Subject: Seven-axis collaborative arm for heavy cartons

Hello,

We build robot arms and sell them through dealers, who fit them for palletising and machine tending. Their customers now want a seven-axis collaborative arm that lifts 40 kg at 1,200 mm from the shoulder, with the load's centre up to 100 mm beyond the tool face. We expect to sell 300 a year.

It should stack five full cartons a minute and repeat within ±0.2 mm. Cells are tight: the base has to turn at least 300° each way, the elbow must fold by 160°, and no cable may hang outside. The footprint is at most 200 × 200 mm. The arm with its base should stay under 65 kg, as it often goes onto a pedestal with a small hoist.

The pedestal is ours: a 90 × 90 mm profile with four M12 threads on a 45 mm square and four 10 mm dowels on a 74 mm circle, reamed at fitting. Our cabinet supplies 48 V DC, 1,200 W lasting and 2,400 W for a second, and a data bus. The tool face follows ISO 9409-1 with a 50 mm circle. Our dealers' grippers use six M6 screws there and two 6 mm pins 47 mm apart, while the standard's pin sits on the 50 mm circle. They need 24 V, 0.8 A and signals at the wrist.

The arm works indoors at 0 to 45 °C, sealed to IP54. If power fails in any pose it must hold its load. A dealer must be able to exchange a failed axis on site with hand tools.

We turn, mill on three axes, print, assemble and test electronics in house. Outside we have foundries, die casters, forges, sheet-metal and extrusion firms, plastic and rubber moulders, grinders, coaters and board makers.

Regards

# The design

### What 40 kg asks of each axis

The worst case at rest for J2 is the stretched arm, held level and turned so that its offsets add up; J3 and J5 see theirs with the elbow or the wrist bent. I estimate 33 kg of links beyond the shoulder and 14 kg beyond the elbow.

| Axis | Worst torque at rest | Rated / peak |
|---|---|---|
| J2 shoulder | 40 × 9.81 × 1.365 m + 33 × 9.81 × 0.6 m = 730 N m | 780 / 1,070 |
| J3 upper arm | 40 × 9.81 × 0.85 m + 14 × 9.81 × 0.45 m = 395 N m | 400 / 650 |
| J4 elbow | 40 × 9.81 × 0.79 m + 14 × 9.81 × 0.37 m = 361 N m | 400 / 650 |
| J5 forearm | 40 × 9.81 × 0.314 m + about 6 N m for the hand = 129 N m | 135 / 217 |

Three joint sizes cover seven axes: large for J1 and J2, medium for J3 and J4, small for J5 to J7. One large size throughout would hang needless mass at the wrist, which the shoulder must carry.

### Main choices

| Question | Taken | Rejected, and why |
|---|---|---|
| Elbow and shoulder | Two drums side by side | A fork round the joint: the next link folds into its own fork |
| Gear | Strain wave, 120:1 | Planetary: 3 arcmin of play is 1.1 mm at 1.24 m |
| Motor place | Inside a long gear cup | Behind the gear: it adds 66 mm in the large size, and a shorter cup returns only part |
| Link housings | Sand castings | Billet: three axes reach the curved, hollow necks badly. Die casting: 300 sets hardly justify six dies |

### Folding past itself

The elbow drums set the arm's two tubes 96 mm apart sideways. Their bands have radii of 65 and 53 mm, so the tubes would collide when folded. I therefore also offset the tubes from the elbow axis, by 44 and 52 mm. Folded by 180°, their axes would stand √(96² + 96²) = 136 mm apart, which leaves 18 mm between the tubes. The wrist, however, would meet the shoulder drum at about 170°, so the controller stops the fold at 160°.

J1, J3, J5 and J6 are mounted with their output toward the base. The shoulder casting then carries the fixed sides of both J1 and J2, and the elbow those of J3 and J4. Cables between these pairs of boards never flex.

### A joint that fits inside its own gear

The gear cup's hub is clamped between the joint housing and the motor housing. The hollow shaft turns the wave generator at the cup's mouth, and the toothed outer ring drives the output, so the ratio is 121. At 80% efficiency:

- Large: 8.1 × 121 × 0.8 = 784 N m
- Medium: 4.2 × 121 × 0.8 = 407 N m, held to the gear's 400
- Small: 1.4 × 121 × 0.8 = 136 N m

The large motor's air-gap shear is 2 × 8.1 / (π × 0.076² × 0.056) = 16 kPa, about what a closed motor can give for long.

One crossed roller bearing carries each output, 90 × 130 × 16 mm in the large size. Its clamp ring meets the bearing first, with its rim still 0.1 mm off the housing; tightening closes that gap, which limits how far the ring dishes. Friction shims carry torque across the screwed faces. At J2, nine M6 screws on a 124 mm circle each see 1,070 / (9 × 0.062) = 1.9 kN, so at a friction of 0.5 each must clamp with 3.8 kN.

A spring-applied brake sits on each shaft. The large one holds 9 × 121 = 1,089 N m, the medium 545 and the small 242, all above the table's loads. An encoder on the output reads 20 bits, or 7 µm at 1.2 m, so gear wind-up is measured.

### Getting the heat out

The stator's rear winding is bedded in resin on the motor housing's floor; in the two larger sizes it lies in a trough there, which saves length. Heat goes on through the gear's hub into the housing and the links. I estimate windings of 134 to 145 °C at rated torque in 45 °C air, against 155 °C for class F. A thermistor in each lets the drive cut back.

The drive board lies behind the brake. An aluminium bridge under its six transistors leads their heat into the housing.

### Materials and processes

| Pieces | Material | Process | What it asks of the shape |
|---|---|---|---|
| Foot, six link housings | A356 | Sand cast, milled | Draft from a parting line, 3 mm internal blends, machined seats |
| Joint housings, tubes, caps, base sleeve, tool head | 6061-T6 | Turned, some milled | Round sections, holes and slots cut afterward |
| Clamp rings, output sleeves and flanges, motor housings, tool flange | 7075-T6 | Turned, some milled | Thin walls and short threads need the stronger alloy |
| Rotor shafts | 42CrMo4 | Turned, milled, ground | Ground bearing journals |
| Ring nuts | C45 | Turned, milled | Slots for a castle socket |
| Mounting plate, heat bridges | 6061-T6 | Milled | Open cuts |
| Cable guide tubes | 6061-T6 | Sawn from tube | Plain, deburred ends |
| Seam bands, shoulder ring | EPDM | Moulded | Closed rings, stretched on |
| Cap discs | ABS | Cut from sheet | Flat |
| Boards | FR4 | Reflow soldered | Joint boards: all sockets but the pins' on top |

Gear sets, frameless motors, brakes, bearings, encoders and seals are bought. Gears, motors and lip seals are made to our drawing.

### A harness through seven hollow shafts

Two power wires and one control cable run from board to board; only the control cable goes on through J7 to the tool. They are rated for a twist of 360° a metre, so each roll joint gets a metre or more between grips, laid as a loose coil. That allows ±360° without a slip ring. There are no hard stops; encoders that count turns without power let the controller hold the range.

### Building and exchanging an axis

Each joint is built and calibrated on the bench. The wave generator is the last of the gear's parts to go in, turned slowly, after the toothed ring has gone on round the still-round cup. The arm is then built from the foot outward.

For service, the rubber bands roll aside and uncover countersunk screws and a pull-out pin. The pin sets the angle and a shoulder sets the length; no spigot is bonded. Plugs behind J1, J2 and J4 part the harness.

### At the tool

The flange has six M6 threads and a 31.5 mm bore. Its two pin holes are slots 1.5 mm longer than the pin, so they take both the 47 mm pins and the standard's. A board in the tool head makes 24 V, 1 A for three M8 sockets.

### Check against the brief

| Target | Verdict |
|---|---|
| 1,200 mm reach | Met: 551 + 498 + 166 = 1,215 mm in line |
| 40 kg, centre 100 mm out | To be checked again with the new brakes. With the present ones J2 has 6% in hand at rest, J5 4% and J3 only 1%, less than my mass estimates are good for, so all three are to be summed again with weighed parts, and tested. A joint that then exceeds its rated torque needs a stronger gear and motor |
| Five cartons a minute | To be tested; I plan 9 s a cycle. Its largest J1 swing, 120° in 1.8 s, peaks at 133°/s against 163 |
| ±0.2 mm | To be tested |
| Base 300°, elbow 160° | Met: 360° each way; at 160° the first wrist barrel, turned parallel to the shoulder drum, clears it by about 80 mm |
| No outside cable on the arm | Met: the harness runs inside from the foot's sockets to the tool head |
| 200 mm footprint | Met: the plate is 180 × 180 mm, and the sockets at the front make it 189 mm long; the plugs of the supply cables come on top |
| Under 65 kg | Met: budget 51.2 kg; my latest sum is about 56 kg, 9% over it. The new brakes have to fit into the 9 kg left |
| Pedestal, tool face, 24 V | Met: M12 holes on the 45 mm square, 10 mm dowel holes on the 74 mm circle; M6 threads on the 50 mm circle; 1 A against 0.8 A |
| 48 V, 1,200 / 2,400 W | To be tested. J2 at full torque and speed gives 780 × 2.84 = 2,215 W before losses, so the controller limits the two together and plans every move within the 2,400 W |
| 0 to 45 °C, IP54 | To be tested: heat run and spray test |
| Holds its load without power | Not met yet: the brakes have the torque, but only after a drop of up to 1.5° at the joint |
| Axis exchange on site | To be tested with a dealer |
| Collaborative | Not shown: contact forces, and the speed they allow beside people, must be worked out to ISO/TS 15066 and measured before release. The 9 s cycle may be too fast for that; the cell then needs a scanner that slows the arm when someone comes near |

A weak spot I can't accept:

- The brake wheel has two teeth for two studs, so a shaft can turn almost half a turn before it locks. That is up to 1.5° at the joint, or 32 mm at 1.24 m. The shorted motor slows this drop. A hand under the carton could still be crushed, so before release each joint needs a spring-applied friction brake of the same torque, which grips at any shaft angle. Its disc is too wide to pass the motor's terminal pins, so the rear of the joint must be laid out anew; as this costs length and weight, of which J3 can bear little, the torques at rest and the drop at a power cut have to be checked again. The model still has the toothed brake wheels and the old rear layout.

One that stays open:
- Holding the worst load takes 730 / 121 / 8.1 × 55 = 41 A at J2. I estimate that the board bears about 43 A for good, so the motor's full 55 A is available only for a time. The heat run has to show that the board bears the 41 A, as only 5% is in hand. If it doesn't, the board needs transistors with lower losses or a better heat bridge.

design.py (build123d, millimetres) builds the pieces and their assembly, and ends with product, the parts list, where each made piece names the folder of its shop programs. Its other words: bodies: what moves as one, the first standing still; joins: how the copies of a body hold; joints: a tree, each at 0 in the pose drawn; couples: gears, screws, belts and cables; cables: drawn only; order: each copy with the way it comes from, and how far; show: about six seconds of the product at work; stands: false if it is held, hung or bolted down; mounted: what a wall, door or bench holds; yearly: how many are made in a year; spec: the ratings, loads, sizes and flows of such a product; drives: what moves each axis; tools: tool points with their payload; unit: two parts of one bought reducer or screw. Part 1 of 4:

FILE: design.py
"""Seven-axis collaborative arm: 1,200 mm reach, 40 kg payload."""

import math
from bisect import bisect
from dataclasses import dataclass, replace
from itertools import accumulate
from types import SimpleNamespace as Sizes

from build123d import *


class Round(float):
    """A corner's radius, where a plain number is its chamfer."""


# ---------------------------------------------------------------- axes
PLATE_SIDE, PLATE_THICK, PLATE_CORNER = 180, 15, 2
J1_HEIGHT = 150  # mounting face to the moving seam of J1
SHOULDER_HEIGHT, SHOULDER_FORWARD = 364, 70
UPPER_ARM_BACK, UPPER_ARM_LENGTH, ELBOW_FORWARD = 77, 550, 44
FOREARM_BACK = 52
FOREARM_LENGTH = 495
J3_STATION = 354  # shoulder axis to the moving seam of J3
SHOULDER_ANGLE, ELBOW_ANGLE = 42, 76
FOREARM_ANGLE, WRIST_ANGLE = 52, -42
ROLL_RANGE, PITCH_RANGE = (-360, 360), (-70, 180)
FOLD_RANGE = (-70, 160)  # of the elbow: at about 170 the wrist would meet the shoulder drum

# ---------------------------------------------------------------- fits
FIT = 0.04  # off the diameter of a joint's spigots
SLIP = 0.12  # off the seats and covers that meet a casting
LINK_FIT = 0.06  # off the spigots that carry a link
BALL_SEAT = 0.02  # on the rotor bearings' seats, for retaining compound
BALL_PRESS = 0.01  # on the rotor shaft's journals: k5
DOWEL_PRESS = 0.02  # off the holes that hold a dowel
DOWEL_PLAY = 0.2  # on the holes that go over one
SEAL_PLAY = 0.3  # on a bore that an O-ring closes
RUBBER_PRESS = 0.3  # on a grommet in its seat
SEAL_PRESS = 0.4  # on a lip seal, whose seat widens as the clamp ring is drawn down
BAND_STRETCH = 0.95  # a band's bore is so many wall thicknesses under its seat
BOND = 0.06  # on the diameter of every bonded seat
PIN_PLAY = 0.02  # on the slot of a clocking pin, and under a pole ring
LEAD = 0.5  # lead-in chamfer
EDGE_BREAK = 0.4  # on cut edges that a hand meets
RING_LEAD = Sizes(length=1.2, angle=20, blend=Round(1))  # leads a read head's O-ring into its bore, to ISO 3601-2
SEAM = 1  # running gap between two links
SUNK = 0.4  # countersunk heads lie so far under a band

# Metric screws: pitch, clearance hole, head, key, counterbore, countersunk head.
METRIC = {
    2.5: Sizes(pitch=0.45, clear=2.9, head=4.5, key=2, bore=5),
    3: Sizes(pitch=0.5, clear=3.4, head=5.5, key=2.5, bore=6),
    4: Sizes(pitch=0.7, clear=4.5, head=7, key=3, bore=7.6, sunk=8.96, sunk_key=2.5),
    5: Sizes(pitch=0.8, clear=5.5, head=8.5, key=4, bore=9.5, sunk=11.2, sunk_key=3),
    6: Sizes(pitch=1, clear=6.6, head=10, key=5, bore=11, sunk=13.44, sunk_key=4),
    8: Sizes(pitch=1.25, clear=9, sunk=17.92, sunk_key=5),
    12: Sizes(pitch=1.75, clear=13.5, head=18, key=10, bore=20),
}


def bolts(m, length, count, circle=0, stagger=0, first=0):
    """A circle of screws: thread, length, number of places, pitch circle. stagger: between two rows; first: the angle kept free on each side of x."""
    return Sizes(m=m, length=length, count=count, circle=circle, stagger=stagger, first=first)


# ---------------------------------------------------------------- joint cartridges
# z = 0 is the moving seam; the output lies toward +z, housing and board toward -z.
# On a board, seen from its top: the phase sockets (x, pitch), and sockets in pairs mirrored in y: power, control, the two encoders, brake and thermistor.
# pin, sleeve, socket: diameters of the stator's terminal pins, their insulation and their sockets. power_high: the top of a mated power plug.
# bridge: x of the screws, length and screw span of the block that cools the power stage. wire: diameter of a power wire.
# shelf: x and thickness of that block's inner end, which lies under the upper transistors. passage: its opening round a phase socket.
DRIVE_BOARD = Sizes(name="Drive board", d=93, circle=83, standoff=10, tube=14, tube_bore=12, grommet=18,
                    phases=(23.5, 6.5), pin=3.6, sleeve=5, socket=4.6, power=(0, 27), poles=7.2, power_high=23, control=(-16, 22), encoders=(-18, 34), coils=(-35.5, 14),
                    bridge=(39, 32, 20), wire=3, shelf=(12, 2.5), passage=7)
WRIST_BOARD = Sizes(name="Wrist board", d=66, circle=55.5, standoff=8, tube=11, tube_bore=9, grommet=14.5,
                    phases=(18, 7.5), pin=2, sleeve=3.4, socket=2.8, power=(0, 26), poles=5, power_high=17, control=(0, 19), encoders=(-15, 20.5), coils=(-23, 9),
                    bridge=(26, 22, 13), wire=2.1, shelf=(14, 5.5), passage=4.6)

# The long-cup gear sets, the motors and the lip seals are made to the robot maker's drawing. A gear's size is its pitch diameter in tenths of an inch.
# Mean and repeated peak torque of the gears in N m: size 45: 806 and 1,070; size 36, from size 32 by the cube of the size: 400 and 650; size 25: 140 and 217.
# rated is the lesser of that mean torque and of the motor's lasting torque through the gear at 80%, rounded down; the drive's current limit sets peak.
# The 40 kg may have their centre up to 100 mm from the tool flange; further out, the controller's load diagram lowers the payload.
# The windings are of class F (155 C); a thermistor in each lets the drive cut back before that.
# The cup and the motor in it reach back into a well of the output sleeve, inside the lip seal. trough: how deep the rear end winding lies in the motor housing's floor.
LARGE = Sizes(
    name="Large", axes=(1, 2), board=DRIVE_BOARD,
    od=150, body=58, lip=6, length=80, spigot=136, cup=112, plate=8, relief=118, boss=78, boss_bore=67, hub=39, notch=16,
    clamp=14, land=128, land_end=-9, seal=134, gland=15,
    journal=90, race=130, race_width=16, shoulder=100, nut=112, nut_face=104, nut_width=8, nut_slot=(8, 3.5), neck_bore=80, poles=103,
    barrel=136, seat=21, waist=None, room=120, room_floor=5.5, well=118, well_floor=-0.5,
    gear=45, ratio=120, flex=116, flex_wall=1, flex_boss=74, gear_od=135, gear_from=74, gear_to=92,
    boss_top=-4.5, base_from=1.5, base_to=10.5, trough=5, can=112, stator=107, rotor=76, overhang=5, stack=56,
    rim=99.5, face=105, pad=118, pilot=56, dowel=6,
    ball="6805", ball_bore=25, ball_od=37, ball_width=7, ball_ring=28.8, tail=24, shaft=28, shaft_bore=19, key=4, clip_groove=26.6, clip=1.5, snap_groove=23.8,
    brake=52, brake_length=30, star=38, reader=8,
    clamp_screws=bolts(3, 20, 24, 142), flex_screws=bolts(6, 25, 12, 56, first=31), gear_screws=bolts(4, 35, 24, 127.5),
    out_screws=bolts(6, 16, 10, 88), back_screws=bolts(6, 16, 10, 124), collar_screws=bolts(8, 20, 10), seat_screws=None,
    rated=780, peak=1070, speed=163, torque=8.1, amps=55, holding=9,
    grams=Sizes(flexspline=440, spline=500, wave=850, stator=1860, rotor=1520, race=750, brake=340),
)
MEDIUM = Sizes(
    name="Medium", axes=(3, 4), board=DRIVE_BOARD,
    od=126, body=48, lip=10, length=65, spigot=116, cup=96, plate=6, relief=92, boss=61, boss_bore=55, hub=33, notch=14,
    clamp=11, land=104, land_end=-7, seal=110, gland=16,
    journal=70, race=100, race_width=13, shoulder=80, nut=90, nut_face=81, nut_width=7, nut_slot=(8, 3.5), neck_bore=62, poles=81,
    barrel=112, seat=30, waist=None, room=96, room_floor=4.5, well=94.5, well_floor=0,
    gear=36, ratio=120, flex=92.5, flex_wall=0.8, flex_boss=58, gear_od=109.5, gear_from=64, gear_to=80,
    boss_top=-3, base_from=2, base_to=10, trough=4.5, can=89, stator=85, rotor=60, overhang=4.5, stack=47,
    rim=87.5, face=92, pad=93, pilot=48, dowel=5,
    ball="6804", ball_bore=20, ball_od=32, ball_width=7, ball_ring=23.8, tail=19, shaft=23, shaft_bore=15, key=3, clip_groove=22, clip=1.2, snap_groove=19,
    brake=46, brake_length=26, star=36, reader=7,
    clamp_screws=bolts(3, 16, 30, 118), flex_screws=bolts(6, 20, 9, 44, first=35), gear_screws=bolts(4, 30, 18, 102.5),
    out_screws=bolts(6, 16, 8, 70), back_screws=bolts(5, 16, 10, 106), collar_screws=bolts(6, 14, 10), seat_screws=bolts(5, 12, 16, stagger=9),
    rated=400, peak=650, speed=225, torque=4.2, amps=39, holding=4.5,
    grams=Sizes(flexspline=245, spline=320, wave=490, stator=1000, rotor=780, race=350, brake=220),
)
SMALL = Sizes(
    name="Small", axes=(5, 6, 7), board=WRIST_BOARD,
    od=92, body=34, lip=0, length=52, spigot=83, cup=68, plate=5, relief=71.5, boss=52, boss_bore=46, hub=27, notch=0,
    clamp=9, land=70, land_end=-11, seal=76, gland=5,
    journal=60, race=76, race_width=8, shoulder=65, nut=70.5, nut_face=67, nut_width=6, nut_slot=(6, 2.5), neck_bore=53, poles=65,
    barrel=80, seat=20, waist=72, room=66.5, room_floor=3.5, well=65, well_floor=-3.5,
    gear=25, ratio=120, flex=63.5, flex_wall=0.7, flex_boss=47, gear_od=77.5, gear_from=55, gear_to=68,
    boss_top=-5.5, base_from=-1.5, base_to=5.5, trough=0, can=60.5, stator=57.5, rotor=37.5, overhang=3.5, stack=40,
    rim=74.5, face=78, pad=64, pilot=38, dowel=4,
    ball="6803", ball_bore=17, ball_od=26, ball_width=5, ball_ring=19.9, tail=16, shaft=20, shaft_bore=12, key=3, clip_groove=19, clip=1.2, snap_groove=16.2,
    brake=39, brake_length=22, star=29, reader=6,
    clamp_screws=bolts(2.5, 12, 16, 85), flex_screws=bolts(5, 14, 8, 36, first=45), gear_screws=bolts(3, 25, 15, 72),
    out_screws=bolts(5, 12, 6, 52), back_screws=bolts(4, 16, 8, 75.5), collar_screws=bolts(5, 12, 8), seat_screws=bolts(5, 12, 8),
    rated=135, peak=217, speed=270, torque=1.4, amps=16, holding=2,
    grams=Sizes(flexspline=103, spline=150, wave=180, stator=415, rotor=250, race=95, brake=130),
)
CARTRIDGES = (LARGE, MEDIUM, SMALL)
# The clamp ring's nose meets the outer race first. Its screws (M3: 1.8 N m, M2.5: 0.9 N m) then draw its uncoated rim down on the housing, which limits how far the ring dishes.
NOSE, CLAMP_GAP = 3, 0.1  # the gap before tightening; the nose is faced to the measured bearing and seat, to hold it within 0.02
NOSE_CORD, NOSE_GLAND, NOSE_GLAND_DEPTH = 1, 1.6, 1.3  # the O-ring round that nose, and the step for it in the housing
BARREL_CORD, BARREL_GLAND, BARREL_GLAND_WIDTH, TUBE_GLAND = 2, 3, 2.5, 5  # the O-ring between an output sleeve and the link round it
SEAL_WIDTH, LAND_LEAD = 4, 2  # the lead-in of a land that steps out from its web; the clamp ring follows it
# The large and medium sleeves carry their link's moment in a full wall, and in a web that fills the clamp ring and steps back from the bearing's outer ring.
WEB_PLAY, WEB_STEP = 2, 1
GAP_SEAL = 0.25  # between a sleeve's bore and the housing's boss, over their whole length: it keeps the gear's grease from the output encoder
LABYRINTH = Sizes(gap=0.4, skirt=1, depth=3)  # between the rotor's slinger and the mouth of the motor housing
WAIST, WAIST_RAMP = 1.5, 3  # a housing is so much thinner between its seat and the lip beside the band
SEAT_LENGTH = 12  # of a housing in the mouth of its drum
SHIM = 0.2  # friction shims: one in each screwed face that the joint's torque crosses
HUB_DEPTH = 4  # of the motor housing's hub in the boss
WINDING_BED = 0.5  # heat-conducting resin between the rear end winding and the motor housing's floor
# Where that winding lies in a trough, two potted tongues bring its terminal pins and its thermistor's lead inward, through windows in the floor.
TONGUE = Sizes(width=5.5, corner=2.5, lap=3, play=0.2)  # width: round one pin or lead; lap: under the winding
GEAR_SPIGOT = 2.5
NUT_PITCH, NUT_RELIEF, NUT_STEP = 1, 2, 0.5
NUT_SLOTS, NUT_SLOT_CORNER, NUT_SLOT_FLOOR = 6, 1, 3  # for a castle socket; they end so far from the bearing
POLE_WIDTH, POLE_SET_BACK, POLE_SPIGOT = 1.5, 0.2, 3  # an encoder's ring, and the spigot that centres it: so much over the bore
# A dowel with a pulling thread, tight in the outer piece. Its slot in the spigot runs along the link, so it sets the angle alone; the shoulder sets the length.
CLOCKING_PIN = Sizes(d=5, length=10, thread=3, thread_depth=5, slot=6.5, sunk=0.3, angle=180)  # under each band
THERMISTOR_HOLE, SOCKET_LENGTH = 2.5, 8
RIM_NOTCH, ENCODER_NOTCH_ANGLE, COIL_NOTCH_ANGLE = 5, 120, 157  # leads come round a board's edge to its top
# A brake has two studs, and its wheel two narrow teeth: even at top speed the way between them is open for 4.6 ms or more, and a stud drops in 4.
BRAKE = Sizes(studs=2, stud=3, stud_angle=90, tooth=4, wheel=3, play=0.6, lid=2)  # play: on each side of the wheel
HUB_STEP, HUB_LAND = 1, 10  # the brake's hub sits on a step so much under the shaft's tail, and bears on so much of its length
EAR_THICK, BOARD_THICK = 3, 1.6
BRIDGE_HEEL, BRIDGE_GRIP, BRIDGE_SCREWS = 5, 5.5, bolts(3, 10, 2)  # heel: from a heat bridge's screws to its outer side
BRIDGE_PLAY = 1  # between its foot and the brake's flat
GAP_PAD, PAD_GAP = 2, 1.5  # the pad is drawn at its free thickness, and the board squeezes it by a quarter
WAVE_WASHER = 1  # preloads the rotor bearings through the front one's outer ring, which slides in its seat
# A snap ring DIN 9925 holds the rear bearing against the shaft's shoulder, as the wave generator's thrust turns toward the output when a joint brakes or lowers.
SNAP_RING = Sizes(thick=1.2, wide=1.75, groove=1.3, land=2, sweep=335)  # land: the journal behind its groove
GROMMET_LID = 2.5
STRAND_PITCH = 3.4
CONTROL, CONTROL_CABLE = 2, 3  # the control cable's place among the three strands of the harness, and its diameter
GRIP = Sizes(length=7, wall=1.5, tie=2.5)  # the neck of a strain-relief bush
LEAD_CLAMP = Sizes(length=10, foot=1.5, eye=10.5, thick=4, first=36, second=40, second_angle=157.5)  # first, second: its radius in each wrist housing
LINE_PLUG = Sizes(start=16, length=24, width=18, thick=8)  # parts the harness at the output of J1, J2 and J4
SHAFT_FLAT = 0.5
STANDOFF_ANGLES, OUTPUT_READER_ANGLE, ROTOR_READER_ANGLE = (60, 180, 300), 120, 240
READER_CORD, READER_GLAND, READER_GLAND_WIDTH = 1, 1.6, 1.4  # the O-ring on an output read head's barrel
READER_EAR, READER_PEG, READER_SCREW_ANGLE = 2, 2, OUTPUT_READER_ANGLE + 15
BOARD_SCREWS = bolts(3, 6, 3)

for s in CARTRIDGES:
    s.race_front = -s.clamp - NOSE
    s.race_back = s.race_front - s.race_width
    s.nut_back = s.race_back - s.nut_width
    s.plate_front = s.nut_back - 3
    s.plate_back = s.plate_front - s.plate
    s.floor = s.base_to - 0.5 - s.flex_screws.length
    s.hub_end = s.boss_top - HUB_DEPTH
    s.can_floor = s.base_to - s.trough
    s.winding_back = s.can_floor + WINDING_BED
    s.winding_bore = s.rotor + 2
    s.ledge = s.stator - 2  # the stack stops on it
    s.terminal_face = s.base_from + TONGUE.play if s.trough else s.winding_back
    s.stack_from = s.winding_back + s.overhang
    s.stack_to = s.stack_from + s.stack
    s.rear_ball = s.base_to - s.ball_width
    s.journal_from = s.rear_ball - SNAP_RING.groove - SNAP_RING.land
    s.front_ball = s.gear_to + GEAR_SPIGOT + 2.5
    s.shaft_front = s.front_ball + s.ball_width
    s.pilot_top = s.shaft_front + WAVE_WASHER + 3
    s.brake_back = s.plate_back - EAR_THICK
    s.brake_front = s.brake_back + s.brake_length
    s.shaft_back = s.brake_back - 5
    s.board_under = s.brake_back - s.board.standoff
    s.collar_row = -(s.body + s.length) / 2
    s.seat_row = (s.seat + TUBE_GLAND + BARREL_GLAND_WIDTH) / 2 - 1
    s.pole_front = s.nut_back - POLE_SET_BACK
    s.sleeve_end = s.pole_front - POLE_WIDTH
    s.reader_radius = (s.neck_bore + s.poles) / 4 + 0.5
    s.quarter = 90 / s.back_screws.count  # half way from a link screw to a collar screw
    s.pin_angle = CLOCKING_PIN.angle - round(0.8 * s.quarter)
    s.throat = s.boss + 2 * GAP_SEAL
    s.slinger = s.stack_to + s.overhang + 0.5
    s.hub_front = s.brake_front - 1
    s.key_length = s.gear_to - s.gear_from - 3
    s.key_depth = 0.6 * s.key
    s.ball_journal = s.ball_bore + BALL_PRESS

# ---------------------------------------------------------------- cast housings
# The drum lies about z with its cap toward +z; the neck runs along +x, set off in y.
# A row of a neck: x, front, back, seam side, cap side, fullness (2 is an ellipse).
CAP_POCKET, MOUTH_LIP = 7.5, 9
CAST_FILLET = Round(3)
BAND_THICK = 2

LOWER_SHOULDER = Sizes(
    name="Lower shoulder housing", d=160, half=55, rim=52, holds=LARGE, end="housing", wall=4, neck_wall=6, flange=7, boss=0, clock=35, hand=1,
    offset=SHOULDER_FORWARD, collar=LARGE.od, socket=LARGE, neck_end=124, collar_end=SHOULDER_HEIGHT - J1_HEIGHT - LARGE.body,
    rows=[(-35, -55, 64, -42, 49, 6), (-10, -68, 77, -43, 50, 7), (15, -72, 86, -44, 50.5, 7), (40, -65, 99, -48, 51, 6), (60, -51, 113, -56, 52, 4.5),
          (76, -32, 126, -65, 55, 3.2), (92, -16, 138, -72, 63, 2.5), (108, -9, 145, -76, 73, 2.1), (124, -7, 147, -77, 77, 2)],
)
UPPER_SHOULDER = Sizes(
    name="Upper shoulder housing", d=160, half=55, rim=52, holds=LARGE, end="output", wall=6, neck_wall=7, flange=7, boss=117, clock=35, hand=1,
    offset=UPPER_ARM_BACK, collar=MEDIUM.od, socket=None, neck_end=114, collar_end=144, spigot=116, spigot_bore=99, screws=bolts(5, 12, 24, stagger=14),
    rows=[(-40, -55, 62, -50, 49, 6), (-15, -68, 76, -51, 50, 7), (10, -72, 83, -52, 50.5, 7), (35, -66, 94, -53, 50.5, 6), (56, -52, 108, -55, 51, 4.5),
          (72, -32, 121, -57, 53, 3.3), (84, -7, 131, -60, 57, 2.6), (97, 8, 139, -63, 62, 2.15), (114, 12, 142, -65, 65, 2)],
)
LOWER_ELBOW = Sizes(
    name="Lower elbow housing", d=136, half=48, rim=45, holds=MEDIUM, end="housing", wall=4, neck_wall=5, flange=7, boss=0, clock=-25, hand=-1,
    offset=ELBOW_FORWARD, collar=MEDIUM.od, socket=MEDIUM, neck_end=131, collar_end=UPPER_ARM_LENGTH - J3_STATION - MEDIUM.body,
    rows=[(-25, -52, 56, -43, 42, 6), (0, -61, 66, -44, 43, 7), (25, -59, 70, -45, 43.5, 6), (48, -45, 75, -47, 44, 4.5), (64, -27, 81, -50, 45, 3.4),
          (80, -18, 89, -54, 49, 2.7), (98, -18, 100, -60, 56, 2.3), (116, -20, 108, -64, 63, 2.06), (131, -21, 109, -65, 65, 2)],
)
UPPER_ELBOW = Sizes(
    name="Upper elbow housing", d=136, half=48, rim=45, holds=MEDIUM, end="output", wall=5.5, neck_wall=6, flange=7, boss=94, clock=-30, hand=-1,
    offset=FOREARM_BACK, collar=102, socket=None, neck_end=120, collar_end=145, spigot=92, spigot_bore=76, screws=bolts(5, 12, 16, stagger=10),
    rows=[(-25, -52, 56, -43, 42, 6), (0, -61, 65, -44, 43, 7), (25, -59, 69, -45, 43.5, 6), (48, -45, 76, -47, 44, 4.5), (64, -28, 84, -49, 45, 3.4),
          (78, -11, 92, -51, 47, 2.7), (92, -3, 99, -52, 50, 2.3), (106, -1.5, 104, -53, 52.5, 2.06), (120, -1, 105, -53, 53, 2)],
)
FIRST_WRIST = Sizes(
    name="First wrist housing", d=100, half=53, rim=53, holds=SMALL, end="output", wall=3, neck_wall=5, flange=6, boss=0, clock=0, hand=1,
    offset=0, collar=SMALL.od, socket=SMALL, neck_end=60, collar_end=76, rows=None, passage=50,
)
SECOND_WRIST = Sizes(
    name="Second wrist housing", d=100, half=53, rim=53, holds=SMALL, end="housing", wall=3, neck_wall=6, flange=9, boss=0, clock=0, hand=1,
    offset=0, collar=SMALL.od, socket=SMALL, neck_end=63, collar_end=79, rows=None, passage=74,
)
CASTINGS = (LOWER_SHOULDER, UPPER_SHOULDER, LOWER_ELBOW, UPPER_ELBOW, FIRST_WRIST, SECOND_WRIST)
WRIST_BLEND = 3
WRIST_WEB_BLEND = 6  # in the corners of the harness's passage, where a wrist's flange runs into the neck's wall
WINDOW, WINDOW_LENGTH, WINDOW_LANE = 14, 24, 2.5  # a slot that passes the harness and its plug through a drum's flange, and how far outside its middle the strands lie
SHOULDER_RING_WIDTH, SHOULDER_RING_THICK = 10, 1.5

for k in CASTINGS:
    s = k.holds
    k.mouth = -k.half + SEAM / 2
    k.flange_front = -k.half + ((s.length + s.face) / 2 if k.rows else s.length if k.end == "housing" else s.face - SEAM / 2) + SHIM * (k.end == "housing")
    k.flange_back = k.flange_front + k.flange
    k.boss_top = k.flange_back + s.out_screws.m * bool(k.boss)  # level with the screws' heads
    k.room = k.d - 2 * k.wall
    k.cap_seat = k.d - 7 + (0 if k.rows else 1)
    k.pocket = k.flange_back if k.rows else k.rim - CAP_POCKET
    k.lip = k.flange_front - s.length + s.clamp + SEAT_LENGTH if k.end == "housing" else k.mouth + MOUTH_LIP
    k.opening = s.cup if k.end == "housing" else s.pilot
    k.y = k.hand * k.offset
    k.window = (k.cap_seat - WINDOW - 3) / 2

# ---------------------------------------------------------------- foot, tubes, covers
FOOT_HEIGHT, FOOT_BORE, FOOT_ROOM, FOOT_FLOOR, FOOT_LUG = 114, 140, 142, 13, 13
FOOT_ROWS = [(0, 170, 40), (25, 169, 42), (55, 165, 50), (82, 158, 62), (102, 153, 74), (FOOT_HEIGHT, 152, 75.8)]  # height, across flats, corner radius
SCALLOP, SCALLOP_CIRCLE, SCALLOP_BLEND = 62, 216, 2
BASE_BOLTS, BOLT_SQUARE, BOLT_SEAT = bolts(12, 25, 4), 132, 11
BASE_DOWEL, BASE_DOWEL_SPAN = 8, 155
# The stand, a 90 x 90 profile, brings its own fasteners. Its four M12 screws go into the cores, on hardened ISO 7089 washers, with 50 kN each and thread lock.
# Its four dowels ISO 2338 10 m6 x 30, in H7 holes that are reamed on into its end through the plate, take all of J1's torque without play: 7.4 kN each at the brake's 1,089 N m.
PEDESTAL = Sizes(square=45, washer_seat=26, seat_depth=7.5, dowel=10, dowel_circle=74, dowel_angles=(0, 90, 180, 270))
SOCKET_HEIGHT, SOCKET_SPAN, SOCKET_FACE, SOCKET_THREAD, SOCKET_PAD = 22, 44, 83, 16, 25
COLLAR_OD, COLLAR_SPIGOT, COLLAR_DEPTH = 152, 145, 10

UPPER_TUBE = Sizes(root=UPPER_SHOULDER, tip=MEDIUM, end=J3_STATION - SEAM, band=32, step=12, od=126, tip_od=126, cone=7)
FOREARM_TUBE = Sizes(root=UPPER_ELBOW, tip=SMALL, end=FOREARM_LENGTH - FIRST_WRIST.collar_end - SMALL.body - SEAM, band=26, step=12, od=101, tip_od=88, cone=146)
TUBE_BORE_DEPTH = 186  # the wide bore runs out in a cone
TUBE_STEP, TUBE_RAMP = 3, 3  # the raised ring beside a band: on the diameter, and its slope's length

CAP_WALL, CAP_SKIRT, CAP_CORD, CAP_SCREW_ROW = 2.5, 7, 1.5, 4.7
CAP_BREAK = 0.3  # on the edge that lies on the drum's rim
SET_SCREW_ANGLES = (70, 190, 310)
SHOULDER_CAP = Sizes(d=LOWER_SHOULDER.d, seat=LOWER_SHOULDER.cap_seat, edge=4, corner=5, rise=13.5, disc=33)
ELBOW_CAP = Sizes(d=LOWER_ELBOW.d, seat=LOWER_ELBOW.cap_seat, edge=1.5, corner=1.2, rise=15, disc=24)
WRIST_CAP = Sizes(d=FIRST_WRIST.d, seat=FIRST_WRIST.cap_seat, edge=24, corner=12, rise=8, disc=0)
DISC_THICK, DISC_SUNK = 1.5, 1.2

BASE_BAND = Sizes(seat=LARGE.od, width=LOWER_SHOULDER.collar_end - LOWER_SHOULDER.neck_end, thick=BAND_THICK)
ARM_BAND = Sizes(seat=MEDIUM.od, width=UPPER_TUBE.band, thick=BAND_THICK)
ELBOW_BAND = Sizes(seat=MEDIUM.od, width=24, thick=BAND_THICK)
FOREARM_BAND = Sizes(seat=UPPER_ELBOW.collar, width=FOREARM_TUBE.band, thick=BAND_THICK)
WRIST_BAND = Sizes(seat=SMALL.od, width=18, thick=BAND_THICK)
SHOULDER_RING = Sizes(seat=LOWER_SHOULDER.d - 2 * SHOULDER_RING_THICK, width=SHOULDER_RING_WIDTH, thick=SHOULDER_RING_THICK)

# Tool head, in the coordinates of the J7 cartridge
HEAD = Sizes(od=96, skirt_od=88, skirt=SMALL.barrel + SEAL_PLAY, swell=(75, 82), floor=6, chamber=76, top=102, port_row=95, port_face=47, port_length=10,
             port_angles=(60, 90, 120), button_angle=270, screws=bolts(4, 12, 12, 86), dowel_angle=0)
TOOL_BOARD = Sizes(d=72, hole=16, circle=62, standoff=6, angles=(30, 150, 270), control=(-21, 0), plug_row=21, port_pitch=10.5)
FLANGE = Sizes(plate=8, boss=63, face=113, circle=50, threads=(0, 45, 135, 180, 225, 315), bore=31.5, bore_depth=6, dowel=6, dowel_span=47, dowel_depth=6, dowel_angles=(90, 270))
INDEX_NOTCH = Sizes(d=3, depth=2, count=4)  # in the flange's rim, on the tool's X and Y axes


# ---------------------------------------------------------------- features
@dataclass
class Holes:
    """Equal holes. places: (mouth, direction) of each. A thread is drawn at its major diameter."""
    title: str
    places: list
    d: float
    depth: float
    through: bool = False
    thread: float = 0
    pitch: float = 0
    thread_depth: float = 0
    counterbore: tuple = ()
    countersink: float = 0
    chamfer: float = 0
    ring_lead: bool = False
    reamed: bool = False
    flat: bool = False
    point: float = 140


def polar(radius, angle, z=0):
    return Vector(radius * math.cos(math.radians(angle)), radius * math.sin(math.radians(angle)), z)


def angles(screws, first=0, skip=0):
    """Evenly spaced places, from an angle on; skip leaves the first free."""
    return [first + i * 360 / screws.count for i in range(skip, screws.count)]


def between(screws):
    return angles(screws, 180 / screws.count)


def fanned(screws):
    """Evenly spaced places that leave a gap about x."""
    return [screws.first + i * (360 - 2 * screws.first) / (screws.count - 1) for i in range(screws.count)]


def axial(circle, at, z, way):
    return [(polar(circle / 2, a, z), Vector(0, 0, way)) for a in at]


def radial(d, at, z, frame=Plane.XY, stagger=0):
    return [(frame.from_local_coords(polar(d / 2, a, z + (-1) ** i * stagger / 2)), frame.from_local_coords(polar(-1, a)) - frame.origin) for i, a in enumerate(at)]


def row(d, screws, z, frame=Plane.XY):
    return radial(d, between(screws), z, frame, screws.stagger)


def pin_hole(d, angle, z, wall, frame=Plane.XY):
    """For a clocking pin, through the wall of the outer piece."""
    return Holes("clocking pin", radial(d, [angle], z, frame), CLOCKING_PIN.d - DOWEL_PRESS, wall, True, reamed=True)


def pin_slot(d, angle, z, wall, frame=Plane.XY):
    """For a clocking pin, in a spigot; wall is that of the piece round it."""
    mouth, way = radial(d, [angle], z, frame)[0]
    return Sizes(plane=Plane(mouth, x_dir=frame.z_dir, z_dir=-way), angle=angle, width=CLOCKING_PIN.d + PIN_PLAY, depth=CLOCKING_PIN.length + 2 * CLOCKING_PIN.sunk - wall)


def slot_outline(slot):
    with BuildSketch(slot.plane) as outline:
        SlotOverall(CLOCKING_PIN.slot, slot.width)
    return outline.sketch


def clearance(title, places, m, depth, counterbore=0):
    return Holes(title, places, METRIC[m].clear, depth, True, counterbore=(METRIC[m].bore, counterbore) if counterbore else ())


def countersunk(title, places, m, depth):
    return Holes(title, places, METRIC[m].clear, depth, True, countersink=round(METRIC[m].sunk + 2 * SUNK, 2))


def tapped(title, places, m, depth, through=False, pitch=0):
    pitch = pitch or METRIC[m].pitch
    return Holes(title, places, m - pitch, depth if through else depth + 3 * pitch, through, m, pitch, depth)


def hole_room(h):
    """What drill, tap and counterbore take out, with the mouth at z = 0."""
    wide = h.thread or h.d
    if h.counterbore:
        steps = [(h.counterbore[0], 1), (h.counterbore[0], -h.counterbore[1]), (wide, -h.counterbore[1])]
    elif h.countersink:
        steps = [(h.countersink, 1), (h.countersink, 0), (wide, (wide - h.countersink) / 2)]
    else:
        steps = [(wide, 1)]
    if h.chamfer or h.ring_lead:
        first = steps[0][0]
        mouth = first + 2 * (h.chamfer or RING_LEAD.length * math.tan(math.radians(RING_LEAD.angle)))
        steps[:1] = [(mouth, 1), (mouth, 0), (first, -h.chamfer) if h.chamfer else (first, -RING_LEAD.length, RING_LEAD.blend)]
    if h.through:
        steps += [(wide, -h.depth - 1), (0, -h.depth - 1)]
    else:
        steps += [(wide, -h.thread_depth), (h.d, -h.thread_depth)] if h.thread else []
        steps += [(h.d, -h.depth), (0, -h.depth - (0 if h.flat else h.d / 2 / math.tan(math.radians(h.point / 2))))]
    return Solid.revolve(half_section([(0, 1), *steps]), 360, Axis.Z)


def drill(*patterns):
    """Cuts hole patterns into the piece that is being built."""
    for h in patterns:
        with Locations(*[Plane(mouth, z_dir=-way) for mouth, way in h.places]):
            add(hole_room(h), mode=Mode.SUBTRACT)


def half_section(corners):
    """The section of a round piece from its corners: (diameter, z), (diameter, z, chamfer) or (diameter, z, Round(radius))."""
    corners = [c for c, before in zip(corners, corners[-1:] + corners[:-1]) if c[:2] != before[:2]]
    points, ends, edges = [Vector(c[0] / 2, 0, c[1]) for c in corners], [], []
    for i, (corner, p) in enumerate(zip(corners, points)):
        back, on = ((q - p).normalized() for q in (points[i - 1], points[(i + 1) % len(points)]))
        size = corner[2] if len(corner) > 2 else 0
        size = size / math.tan(math.radians(back.get_angle(on)) / 2) if isinstance(size, Round) else size
        ends.append((p + back * size, p + on * size, -back if isinstance(corner[-1], Round) else None))
    for (a, b, tangent), (following, *_) in zip(ends, ends[1:] + ends[:1]):
        edges += [Edge.make_tangent_arc(a, tangent, b) if tangent else Edge.make_line(a, b)] if (a - b).length > 1e-6 else []
        edges += [Edge.make_line(b, following)] if (b - following).length > 1e-6 else []
    return Face(Wire(edges))


def ring_section(bore, od, z0, z1, edge=0):
    return half_section([(d, z, edge) if edge and d else (d, z) for d, z in ((bore, z0), (od, z0), (od, z1), (bore, z1))])


def turned(section, *patterns):
    """A round piece with its holes."""
    with BuildPart() as piece:
        revolve(section, Axis.Z)
        drill(*patterns)
    return piece.part


# ---------------------------------------------------------------- made pieces of a cartridge
def bearing_seat(s):
    """From the housing's face inward: the step for the O-ring, then the bore of the crossed roller bearing."""
    front = -s.clamp - CLAMP_GAP
    step = front - NOSE_GLAND_DEPTH
    return [(s.race + NOSE_GLAND + 0.6, front), (s.race + NOSE_GLAND, front - 0.3), (s.race + NOSE_GLAND, step), (s.race + 0.6, step), (s.race, step - 0.3), (s.race, s.race_back)]


def housing_section(s):
    front, od, near, far = -s.clamp - CLAMP_GAP, s.od - SLIP, -s.clamp - SEAT_LENGTH, s.lip - s.body
    waist = [(od, near), (s.od - WAIST, near - WAIST_RAMP), (s.od - WAIST, far + WAIST_RAMP), (od, far)] * bool(s.lip)
    return half_section([
        (s.hub, s.boss_top, LEAD), (s.boss, s.boss_top, LEAD), (s.boss, s.plate_front), (s.relief, s.plate_front), (s.relief, s.race_back),
        *bearing_seat(s)[::-1], (od, front, LEAD), *waist, (od, -s.body, LEAD), (s.spigot - LINK_FIT, -s.body),
        (s.spigot - LINK_FIT, -s.length, LEAD), (s.cup, -s.length, LEAD), (s.cup, s.plate_back, Round(0.8)), (s.boss_bore, s.plate_back, LEAD),
        (s.boss_bore, s.floor), (s.hub, s.floor, LEAD)])


def phase_pads(b):
    return [(b.phases[0], side * b.phases[1]) for side in (1, 0, -1)]


def thermistor_place(s, z=0):
    """Beside the brake, between two of the flexspline's screws."""
    at = fanned(s.flex_screws)
    after = bisect(at, 205)
    return polar((s.brake + s.boss_bore) / 4, (at[after - 1] + at[after]) / 2, z)


def tongues(s, play=0):
    """A stator's two tongues, each as its middle, length and width; with play, their windows."""
    b, probe, outer = s.board, thermistor_place(s), s.winding_bore / 2 + TONGUE.lap
    roots = ((Vector(1, 0), b.phases[0] - TONGUE.width / 2, 2 * b.phases[1]), (probe.normalized(), probe.length - THERMISTOR_HOLE / 2, 0))
    return [(way * (inner + outer) / 2, outer - inner + 2 * play, span + TONGUE.width + 2 * play) for way, inner, span in roots]


def tongue_outline(s, z, play=0):
    with BuildSketch(Plane.XY.offset(z)) as outline:
        for middle, length, width in tongues(s, play):
            with Locations(middle):
                RectangleRounded(length, width, TONGUE.corner + play, rotation=math.degrees(math.atan2(middle.Y, middle.X)))
    return outline.sketch


def flex_holes(s, z, way, depth, play=0.5):
    """The flexspline's screws, and the ways of the stator's terminal pins and of its thermistor's lead."""
    f, along = s.flex_screws, Vector(0, 0, way)
    return (clearance("flexspline screws", axial(f.circle, fanned(f), z, way), f.m, depth),
            Holes("terminal pins", [(Vector(*p, z), along) for p in phase_pads(s.board)], s.board.sleeve + play, depth, True),
            Holes("thermistor lead", [(thermistor_place(s, z), along)], THERMISTOR_HOLE, depth, True))


def housing_holes(s):
    c, b, r = s.clamp_screws, s.back_screws, s.collar_screws
    bridge_screws = [(Vector(s.board.bridge[0], side * s.board.bridge[2] / 2, s.plate_back), Vector(0, 0, 1)) for side in (1, -1)]
    on_plate = [*axial(s.board.circle, (*STANDOFF_ANGLES, READER_SCREW_ANGLE), s.plate_back, 1), *bridge_screws]
    return Sizes(
        front=[tapped("clamp ring screws", axial(c.circle, between(c), -s.clamp - CLAMP_GAP, -1), c.m, c.length - s.clamp + c.m + 2),
               *flex_holes(s, s.boss_top, -1, s.boss_top - s.floor)],
        back=[tapped("link screws", axial(b.circle, angles(b, skip=1), -s.length, 1), b.m, 2 * b.m + 1),
              Holes("dowel", axial(b.circle, [CLOCKING_PIN.angle + s.quarter], -s.length, 1), s.dowel - DOWEL_PRESS, 7, reamed=True),
              Holes("read head", axial(2 * s.reader_radius, [OUTPUT_READER_ANGLE], s.plate_back, 1), s.reader, s.plate, True, ring_lead=True, reamed=True)],
        plate=[tapped("standoffs, heat bridge and read head", on_plate, 3, s.plate, True)],
        side=[tapped("collar screws", row(s.spigot, r, s.collar_row), r.m, (s.spigot - s.cup) / 2, True)],
        slot=pin_slot(s.spigot, s.pin_angle, s.collar_row, (s.od - s.spigot) / 2))


def notch_floor(s):
    return s.board_under - BOARD_THICK + 1


def housing(s):
    holes = housing_holes(s)
    with BuildPart() as piece:
        revolve(housing_section(s), Axis.Z)
        if s.notch:  # the harness's way in
            with BuildSketch(Plane.XY.offset(-s.length)):
                with Locations(((s.spigot + s.cup) / 4, 0)):
                    Rectangle(s.spigot - s.cup, s.notch)
            extrude(amount=s.length + notch_floor(s), mode=Mode.SUBTRACT)
        extrude(slot_outline(holes.slot), amount=-holes.slot.depth, mode=Mode.SUBTRACT)
        drill(*holes.front, *holes.back, *holes.plate, *holes.side)
    return piece.part


def clamp_ring_section(s):
    bore, ledge = s.land + 1.5, s.land_end - 1
    return half_section([
        (s.seal, 0, LEAD), (s.od - SLIP, 0, LEAD), (s.od - SLIP, -s.clamp, LEAD), (s.race - FIT, -s.clamp), (s.race - FIT, s.race_front, 0.3),
        (s.relief, s.race_front), *([(s.relief, ledge), (bore, ledge, LAND_LEAD)] * (s.relief < s.land)), (bore, -SEAL_WIDTH), (s.seal, -SEAL_WIDTH)])


def clamp_ring_holes(s):
    c = s.clamp_screws
    return [clearance("clamp ring screws", axial(c.circle, between(c), 0, -1), c.m, s.clamp, c.m + 0.4)]


def clamp_ring(s):
    return turned(clamp_ring_section(s), *clamp_ring_holes(s))


def gland_at(s, in_tube):
    return TUBE_GLAND if in_tube else s.gland


def sleeve_section(s, in_tube=False):
    """in_tube: the sleeve is screwed into a link's tube, and the joint has a plain cover in place of its output flange."""
    gland, bottom = gland_at(s, in_tube), s.barrel - BARREL_GLAND
    relief, spigot = s.race_back + 0.5, s.neck_bore + POLE_SPIGOT
    skin = s.barrel - (LINK_FIT if in_tube else FIT)
    wall = [(skin, s.seat, 0.3), (s.gear_od, s.seat)] if in_tube else [(skin, s.seat - 1), (s.gear_od, s.seat)]
    if s.waist:
        ramp, waist_to = (s.gear_od - s.waist) / 2 / math.tan(math.radians(30)), s.gear_from - 3 * s.gear_screws.m - 3
        wall += [(s.gear_od, s.seat + 1), (s.waist, s.seat + 1 + ramp), (s.waist, waist_to - ramp), (s.gear_od, waist_to)]
    web, step = s.relief - WEB_PLAY, s.race_front + WEB_STEP
    back = [(s.shoulder, s.land_end, Round(0.8))] if s.waist else [(s.shoulder, step), (web, step, LEAD), (web, s.land_end, Round(0.8))]
    well = [(s.well, s.room_floor - (s.room - s.well)), (s.well, s.well_floor, Round(1)), (s.throat, s.well_floor, LEAD)]
    return half_section([
        (s.throat, s.sleeve_end, 0.3), (spigot, s.sleeve_end, 0.3), (spigot, s.pole_front), (s.journal, s.pole_front, 0.8),
        (s.journal, relief - NUT_RELIEF), (s.journal - 1.6, relief - NUT_RELIEF), (s.journal - 1.6, relief),
        (s.journal, relief, LEAD), (s.journal, s.race_front), (s.shoulder, s.race_front), *back, (s.land, s.land_end, 1 if s.waist else LAND_LEAD),
        (s.land, 0.7, Round(0.8)), (skin, 0.7, LEAD), (skin, gland), (bottom, gland), (bottom, gland + BARREL_GLAND_WIDTH), (skin, gland + BARREL_GLAND_WIDTH),
        *wall, (s.gear_od, s.gear_from, 0.3), (s.room, s.gear_from, 0.3), (s.room, s.room_floor), *well])


def sleeve_holes(s, in_tube=False):
    g, r = s.gear_screws, s.seat_screws
    return Sizes(
        front=[tapped("circular spline screws", axial(g.circle, angles(g), s.gear_from, -1), g.m, g.length - (s.rim - s.gear_from) + 1.5)],
        side=[tapped("tube screws", row(s.barrel, r, s.seat_row), r.m, (s.barrel - s.room) / 2, True)] if in_tube else [],
        slot=pin_slot(s.barrel, CLOCKING_PIN.angle, s.seat_row, (s.od - s.barrel) / 2))


def output_sleeve(s, in_tube=False):
    holes = sleeve_holes(s, in_tube)
    with BuildPart() as piece:
        revolve(sleeve_section(s, in_tube), Axis.Z)
        if in_tube:
            extrude(slot_outline(holes.slot), amount=-holes.slot.depth, mode=Mode.SUBTRACT)
        drill(*holes.front, *holes.side)
    return piece.part


def ring_nut_section(s, bore=0, lead=0.3):
    """Its face bears on the inner ring alone."""
    bore, step = bore or s.journal, s.race_back - NUT_STEP
    return half_section([(bore, s.nut_back, lead), (s.nut, s.nut_back, 0.3), (s.nut, step), (s.nut_face, step), (s.nut_face, s.race_back), (bore, s.race_back, lead)])


def ring_nut(s):
    width, depth = s.nut_slot
    with BuildPart() as piece:
        revolve(ring_nut_section(s), Axis.Z)
        with BuildSketch(Plane.XY.offset(s.nut_back)):
            with PolarLocations(s.nut / 2, NUT_SLOTS):
                RectangleRounded(2 * depth, width, NUT_SLOT_CORNER)
        extrude(amount=s.nut_width - NUT_SLOT_FLOOR, mode=Mode.SUBTRACT)
    return piece.part


def output_flange_section(s, in_tube=False):
    floor, seat = s.gear_to + GEAR_SPIGOT + 0.5, s.shaft_front + WAVE_WASHER
    pad = [(s.pilot - FIT, s.rim, Round(0.8))] if in_tube else [(s.pad, s.rim, Round(0.8)), (s.pad, s.face - SHIM, LEAD), (s.pilot - FIT, s.face - SHIM)]
    return half_section([
        (s.room, s.gear_to, 0.3), (s.gear_od, s.gear_to, 0.3), (s.gear_od, s.rim, 0.3), *pad,
        (s.pilot - FIT, s.pilot_top, LEAD), (s.board.grommet, s.pilot_top, LEAD), (s.board.grommet, seat), (s.ball_od + BALL_SEAT, seat), (s.ball_od + BALL_SEAT, floor, LEAD), (s.room, floor)])


def dowel_angle(s):
    return 180 + 180 / s.out_screws.count


def output_flange_holes(s, in_tube=False):
    g, o, face = s.gear_screws, s.out_screws, s.face - SHIM
    thick = face - s.gear_to - GEAR_SPIGOT - 0.5
    link = [tapped("link screws", axial(o.circle, angles(o), face, -1), o.m, thick, True),
            Holes("dowel", axial(o.circle, [dowel_angle(s)], face, -1), s.dowel - DOWEL_PRESS, thick, True, reamed=True)]
    return [clearance("circular spline screws", axial(g.circle, angles(g), s.rim, -1), g.m, s.rim - s.gear_to), *([] if in_tube else link)]


def output_flange(s, in_tube=False):
    return turned(output_flange_section(s, in_tube), *output_flange_holes(s, in_tube))

def motor_housing_section(s):
    end, seat, lip = s.slinger - LABYRINTH.gap, s.rear_ball, s.ball_od - 4
    trough = [(s.flex_boss, s.can_floor), (s.flex_boss, s.base_to)] * bool(s.trough)
    return half_section([
        (lip, s.hub_end), (s.hub - FIT, s.hub_end, LEAD), (s.hub - FIT, s.base_from), (s.can, s.base_from, LEAD), (s.can, end, 0.3), (s.stator, end, LEAD),
        (s.stator, s.stack_from), (s.ledge, s.stack_from), (s.ledge, s.can_floor), *trough, (s.ball_od + BALL_SEAT, s.base_to, 0.3), (s.ball_od + BALL_SEAT, seat), (lip, seat)])


def motor_housing_holes(s):
    f, thick = s.flex_screws, s.base_to - s.base_from
    leads = [] if s.trough else flex_holes(s, s.base_from, 1, thick, 0.1)[1:]
    return [tapped("flexspline screws", axial(f.circle, fanned(f), s.base_from, 1), f.m, thick, True), *leads]


def motor_housing(s):
    with BuildPart() as piece:
        revolve(motor_housing_section(s), Axis.Z)
        if s.trough:
            extrude(tongue_outline(s, s.base_from, TONGUE.play), amount=s.base_to - s.base_from, mode=Mode.SUBTRACT)
        drill(*motor_housing_holes(s))
    return piece.part


def rotor_shaft_section(s):
    snap, collar, clip = s.rear_ball - SNAP_RING.groove, s.shaft + 4, s.gear_to + s.clip + 0.1
    seat, shoulder = s.tail - HUB_STEP, s.ball_bore - 0.3
    return half_section([
        (s.shaft_bore, s.shaft_back), (seat, s.shaft_back, 0.3), (seat, s.hub_front), (shoulder, s.hub_front), (shoulder, s.journal_from - 1), (s.ball_journal, s.journal_from),
        (s.ball_journal, snap), (s.snap_groove, snap), (s.snap_groove, s.rear_ball), (s.ball_journal, s.rear_ball), (s.ball_journal, s.base_to),
        (s.shaft, s.base_to, 0.3), (s.shaft, s.stack_to), (collar, s.stack_to, 0.3), (collar, s.gear_from, 0.3), (s.shaft, s.gear_from),
        (s.shaft, s.gear_to), (s.clip_groove, s.gear_to), (s.clip_groove, clip), (s.shaft, clip), (s.shaft, s.front_ball, 0.3),
        (s.ball_journal, s.front_ball), (s.ball_journal, s.shaft_front, LEAD), (s.shaft_bore, s.shaft_front)])


def key_plane(s):
    """The floor of the keyway, with x along the shaft."""
    return Plane((s.shaft / 2 - s.key_depth, 0, (s.gear_from + s.gear_to) / 2), x_dir=(0, 0, 1), z_dir=(1, 0, 0))


def rotor_shaft(s):
    with BuildPart() as piece:
        revolve(rotor_shaft_section(s), Axis.Z)
        with BuildSketch(key_plane(s)):
            SlotOverall(s.key_length, s.key)
        extrude(amount=s.key, mode=Mode.SUBTRACT)
        with BuildSketch(Plane.XY.offset(s.shaft_back)):
            with Locations(((s.tail - HUB_STEP) / 2, 0)):
                Rectangle(2 * SHAFT_FLAT, s.tail)
        extrude(amount=HUB_LAND + 1, mode=Mode.SUBTRACT)  # drives the brake disc
    return piece.part


def guide_tube_ends(s):
    return s.board_under - BOARD_THICK, s.pilot_top


def guide_tube(s):
    return turned(ring_section(s.board.tube_bore, s.board.tube, *guide_tube_ends(s)))


def bridge_height(b):
    return b.standoff + EAR_THICK - PAD_GAP


def bridge_holes(b):
    high = bridge_height(b)
    return clearance("bridge screws", [(Vector(0, side * b.bridge[2] / 2, high), Vector(0, 0, -1)) for side in (1, -1)], BRIDGE_SCREWS.m, high, high - BRIDGE_GRIP)


def bridge_width(b):
    return b.bridge[0] + BRIDGE_HEEL - b.shelf[0]


def brake_flat(b):
    return b.phases[0] - b.sleeve / 2 - 0.5


def shelf_reach(b):
    return brake_flat(b) + BRIDGE_PLAY - b.shelf[0]


def bridge_outline(b):
    """Of a heat bridge and its gap pad, with x = 0 at the screws. Where the sockets stand too close for a hole each, they share a slot."""
    with BuildSketch() as outline:
        with Locations((BRIDGE_HEEL, 0)):
            Rectangle(bridge_width(b), b.bridge[1], align=(Align.MAX, Align.CENTER))
        with Locations((b.phases[0] - b.bridge[0], 0)):
            if b.passage > b.phases[1]:
                SlotCenterToCenter(2 * b.phases[1], b.passage, rotation=90, mode=Mode.SUBTRACT)
            else:
                with GridLocations(0, b.phases[1], 1, 3):
                    Circle(b.passage / 2, mode=Mode.SUBTRACT)
    return outline.sketch


def heat_bridge(b):
    """A block under all six transistors, which leads their heat into the joint's housing. Its shelf reaches over brake and motor encoder."""
    with BuildPart() as piece:
        extrude(bridge_outline(b), amount=bridge_height(b))
        with BuildSketch():
            with Locations((b.shelf[0] - b.bridge[0], 0)):
                Rectangle(shelf_reach(b), b.bridge[1], align=(Align.MIN, Align.CENTER))
        extrude(amount=bridge_height(b) - b.shelf[1], mode=Mode.SUBTRACT)
        drill(bridge_holes(b))
    return piece.part


def notch_angles():
    return [ENCODER_NOTCH_ANGLE, COIL_NOTCH_ANGLE, 360 - COIL_NOTCH_ANGLE, 360 - ENCODER_NOTCH_ANGLE]


def socket_hole(b):
    return b.socket + 0.1


def round_board(d, hole, circle, at, phases=(), phase_hole=0, notches=()):
    with BuildPart() as piece:
        with BuildSketch():
            Circle(d / 2)
            Circle(hole / 2, mode=Mode.SUBTRACT)
            with Locations(*[polar(circle / 2, a) for a in at]):
                Circle(1.6, mode=Mode.SUBTRACT)
            for place in phases:
                with Locations(place):
                    Circle(phase_hole / 2, mode=Mode.SUBTRACT)
            for a in notches:
                with Locations(polar(d / 2, a)):
                    Circle(RIM_NOTCH / 2, mode=Mode.SUBTRACT)
        extrude(amount=BOARD_THICK)
    return piece.part


def joint_board(b):
    return round_board(b.d, b.grommet, b.circle, STANDOFF_ANGLES, phase_pads(b), socket_hole(b), notch_angles())


# ---------------------------------------------------------------- cast housings
def neck_section(x, y0, y1, z0, z1, n):
    """The outline across a neck. Both halves lean in from the parting, for draft."""
    y, half, edges = (y0 + y1) / 2, (y1 - y0) / 2, []
    for high in (z1, z0):
        lean = 0.026 * min(1, 2 * (n - 2)) * abs(high)
        turns = [i * math.pi / 400 for i in range(401)]
        rise = [abs(math.sin(t)) ** (2 / n) if 0 < i < 400 else 0 for i, t in enumerate(turns)]
        fine = [Vector(x, y + (half - lean * r) * math.copysign(abs(math.cos(t)) ** (2 / n), math.cos(t)), high * r) for t, r in zip(turns, rise)]
        run = [0, *accumulate((b - a).length for a, b in zip(fine, fine[1:]))]
        spots = [(bisect(run, s := run[-1] * i / 16) - 1, s) for i in range(1, 16)]
        points = [fine[0], *(fine[i] + (fine[i + 1] - fine[i]) * ((s - run[i]) / (run[i + 1] - run[i])) for i, s in spots), fine[-1]]
        ways = [Vector(0, -lean, way * high).normalized() * (run[-1] / 16) for way in (1, -1)]
        edges.append(Edge.make_spline(points, ways, parameters=list(range(17)), scale=False))
    return Wire(edges)


def even(rows, count=18):
    """Rows at even steps, on curves that pass through the given ones and never overshoot them."""
    steps = [math.hypot(b[0] - a[0], max(abs(v - u) for u, v in zip(a[1:5], b[1:5]))) for a, b in zip(rows, rows[1:])]
    rates = [[(v - u) / h for u, v in zip(a, b)] for a, b, h in zip(rows, rows[1:], steps)]
    slopes = [rates[0], *([2 * p * q / (p + q) if p * q > 0 else 0 for p, q in zip(a, b)] for a, b in zip(rates, rates[1:])), rates[-1]]
    out = []
    for i in range(count):
        s, j = i * sum(steps) / (count - 1), 0
        while j < len(steps) - 1 and s > steps[j]:
            s, j = s - steps[j], j + 1
        t, h = s / steps[j], steps[j]
        out.append([(1 + 2 * t) * (1 - t) ** 2 * a + t * (1 - t) ** 2 * h * p + t * t * (3 - 2 * t) * b + t * t * (t - 1) * h * q
                    for a, b, p, q in zip(rows[j], rows[j + 1], slopes[j], slopes[j + 1])])
    return out


def neck_plane(k):
    """z runs along the neck's axis."""
    return Plane((0, k.y, 0), x_dir=(0, 0, 1), z_dir=(1, 0, 0))


def about_neck(k, corners):
    return neck_plane(k).location * Solid.revolve(half_section(corners), 360, Axis.Z)


def about_drum(corners):
    return Solid.revolve(half_section(corners), 360, Axis.Z)


def scoop(k, wall):
    """Room for the next link's drum and neck to swing past."""
    low, far = k.rows[-1][3] - 1, 2 * math.hypot(k.neck_end, k.offset) - 6
    near, floor = (k.d + 29, k.mouth + SHOULDER_RING.width + 0.7) if k is LOWER_SHOULDER else (k.d + 12, k.mouth + 0.7)
    return about_drum([(0, floor + wall), (near + wall, floor + wall), (far + wall, low + wall), (far + wall, low - 9), (0, low - 9)])


def cap_relief(k, wall):
    """The neck stays under the cap's edge."""
    return about_drum([(0, k.rim - 0.8 - wall), (k.d + 5 + wall, k.rim - 0.8 - wall), (k.d + 85 + wall, k.rim + 30 - wall), (0, k.rim + 30)])


def neck(k, wall=0):
    """The sculpted neck; with a wall, the room inside it."""
    if not k.rows:
        d = k.collar + 2 * BAND_THICK - 2 * wall * 1.5
        return about_neck(k, [(0, 0), (d, 0), (d, k.neck_end), (0, k.neck_end)])
    rows = []
    for i, (x, *sides, n) in enumerate(k.rows):
        a, b = k.rows[max(i - 1, 0)], k.rows[min(i + 1, len(k.rows) - 1)]
        front, back, low, high = (v + way * wall * min(math.hypot(1, (b[j] - a[j]) / (b[0] - a[0])), 2.2) for j, (v, way) in enumerate(zip(sides, (1, -1, 1, -1)), 1))
        rows.append((x - wall * (i == len(k.rows) - 1), *sorted((k.hand * front, k.hand * back)), low, high, n))
    return Solid.make_loft([neck_section(*row) for row in even(rows)]).cut(scoop(k, wall), cap_relief(k, wall)).solid()


def wrist_web(k):
    """A wrist's flange runs on into both walls of its neck, round a passage for the harness."""
    with BuildPart() as web:
        with BuildSketch(Plane.XY.offset(k.flange_front)) as outline:
            Rectangle(2 * k.d, k.d)
            Rectangle(k.d, k.passage, align=(Align.MIN, Align.CENTER), mode=Mode.SUBTRACT)
            Circle((k.holds.spigot + 3) / 2)
            fillet(outline.vertices().group_by(Axis.X)[1], WRIST_WEB_BLEND)
        extrude(amount=k.flange)
    return web.part


def neck_room(k):
    """The neck's room stops short of the flange, and of the cap's seat."""
    keep = about_drum([(0, k.flange_front), (k.d, k.flange_front), (k.d, k.pocket + 20), (0, k.pocket + 20)]) if k.rows else wrist_web(k)
    room = neck(k, k.neck_wall).cut(keep)
    if k.rows and k.end == "housing":  # the joint lies deeper than the neck's wall, so the drum's lip runs on across the neck and closes its seat all round
        room = room.cut(about_drum([(0, k.mouth), (k.d, k.mouth), (k.d, k.lip), (0, k.lip)]))
    return room.solids()


def drum_section(k):
    step = [(SHOULDER_RING.seat, k.mouth), (SHOULDER_RING.seat, k.mouth + SHOULDER_RING.width), (k.d, k.mouth + SHOULDER_RING.width)] if k is LOWER_SHOULDER else [(k.d, k.mouth)]
    return half_section([(0, k.mouth), *step, (k.d, k.rim), (0, k.rim)])


def mouth_bore(k):
    """The bore at the seam: it centres a joint's housing, or closes on the O-ring of its output sleeve."""
    return k.holds.od if k.end == "housing" else k.holds.barrel + SEAL_PLAY


def drum_room_section(k):
    back = [(k.boss, k.boss_top), (k.boss, k.flange_back)] * bool(k.boss) if k.rows else [(k.room - 2, k.flange_back), (k.room - 2, k.pocket)]
    return half_section([
        (0, k.mouth - 1), (mouth_bore(k) + 2 * LEAD, k.mouth - 1), (mouth_bore(k) + 2 * LEAD, k.mouth), (mouth_bore(k), k.mouth + LEAD), (mouth_bore(k), k.lip),
        (k.room, k.lip + (k.room - mouth_bore(k)) / 2), (k.room, k.flange_front, CAST_FILLET), (k.opening, k.flange_front, LEAD), (k.opening, k.boss_top), *back, (k.cap_seat, k.pocket),
        (k.cap_seat, k.rim - LEAD), (k.cap_seat + 2 * LEAD, k.rim), (k.cap_seat + 2 * LEAD, k.rim + 1), (0, k.rim + 1)])


def socket_floor(k):
    return k.collar_end - (k.socket.length - k.socket.body) - 1


def casting_holes(k):
    s, frame = k.holds, neck_plane(k)
    if k.end == "housing":
        b = s.back_screws
        flange = [clearance("joint screws", axial(b.circle, angles(b, k.clock, 1), k.flange_back, -1), b.m, k.flange),
                  Holes("dowel", axial(b.circle, [k.clock - CLOCKING_PIN.angle - s.quarter], k.flange_back, -1), s.dowel + DOWEL_PLAY, k.flange, True)]
    else:
        o, thick = s.out_screws, k.boss_top - k.flange_front
        flange = [clearance("joint screws", axial(o.circle, angles(o), k.boss_top, -1), o.m, thick, thick - k.flange),
                  Holes("dowel", axial(o.circle, [dowel_angle(s)], k.boss_top, -1), s.dowel + DOWEL_PLAY, thick, True)]
    if k.socket:
        j = k.socket
        z, wall = k.collar_end + j.body + j.collar_row, (k.collar - j.spigot) / 2
        collar = countersunk("collar screws", row(k.collar, j.collar_screws, z, frame), j.collar_screws.m, wall)
        pin = pin_hole(k.collar, j.pin_angle, z, wall, frame)
    else:
        z = (k.neck_end + k.collar_end) / 2
        collar = tapped("tube screws", row(k.spigot, k.screws, z, frame), k.screws.m, (k.spigot - k.spigot_bore) / 2, True)
        pin = pin_slot(k.spigot, CLOCKING_PIN.angle, z, (k.collar - k.spigot) / 2, frame)
    cap = tapped("cap screws", radial(k.d, [k.hand * (a + 50) for a in SET_SCREW_ANGLES[:2]] + [k.hand * 290], k.rim - CAP_SCREW_ROW), 3, (k.d - k.cap_seat) / 2, True)
    return Sizes(flange=flange, collar=collar, pin=pin, cap=cap)


def drum_and_neck(k, drum):
    """The outer body; a wrist's branch is blended into its barrel."""
    with BuildPart() as body:
        revolve(drum, Axis.Z)
        add(neck(k))
        if not k.rows:
            fillet([e for e in body.edges() if e.geom_type not in (GeomType.LINE, GeomType.CIRCLE)], WRIST_BLEND)
    return body.part


def cast_housing(k):  # sand cast, where a five-axis mill would cut it from billet
    holes, start = casting_holes(k), k.neck_end - k.neck_wall - 1
    outside = k.collar if k.socket else k.spigot - LINK_FIT
    if k.socket:
        bore = [(k.socket.spigot - 4, start), (k.socket.spigot - 4, socket_floor(k)), (k.socket.spigot, socket_floor(k)),
                (k.socket.spigot, k.collar_end - LEAD), (k.socket.spigot + 2 * LEAD, k.collar_end), (k.socket.spigot + 2 * LEAD, k.collar_end + 1)]
    else:
        bore = [(k.spigot_bore, start), (k.spigot_bore, k.collar_end + 1)]
    with BuildPart() as piece:
        add(drum_and_neck(k, drum_section(k)))
        add(about_neck(k, [(0, k.neck_end), (outside, k.neck_end), (outside, k.collar_end, LEAD), (0, k.collar_end)]))
        add(neck_room(k), mode=Mode.SUBTRACT)
        revolve(drum_room_section(k), Axis.Z, mode=Mode.SUBTRACT)
        add(about_neck(k, [(0, start), *bore, (0, k.collar_end + 1)]), mode=Mode.SUBTRACT)
        if k.boss:
            with BuildSketch(Plane.XY.offset(k.flange_front - CAST_FILLET)):
                with Locations(polar(k.window, k.clock)):
                    SlotOverall(WINDOW_LENGTH, WINDOW, rotation=k.clock + 90)
            extrude(amount=k.flange + CAST_FILLET + 1, mode=Mode.SUBTRACT)
        if k.socket:
            drill(holes.pin)
        else:
            extrude(slot_outline(holes.pin), amount=-holes.pin.depth, mode=Mode.SUBTRACT)
        drill(*holes.flange, holes.collar, holes.cap)
    return piece.part


# ---------------------------------------------------------------- base
FOOT_SEAT = J1_HEIGHT - LARGE.face
BOLT_PLACES = [polar(BOLT_SQUARE / math.sqrt(2), a) for a in between(BASE_BOLTS)]
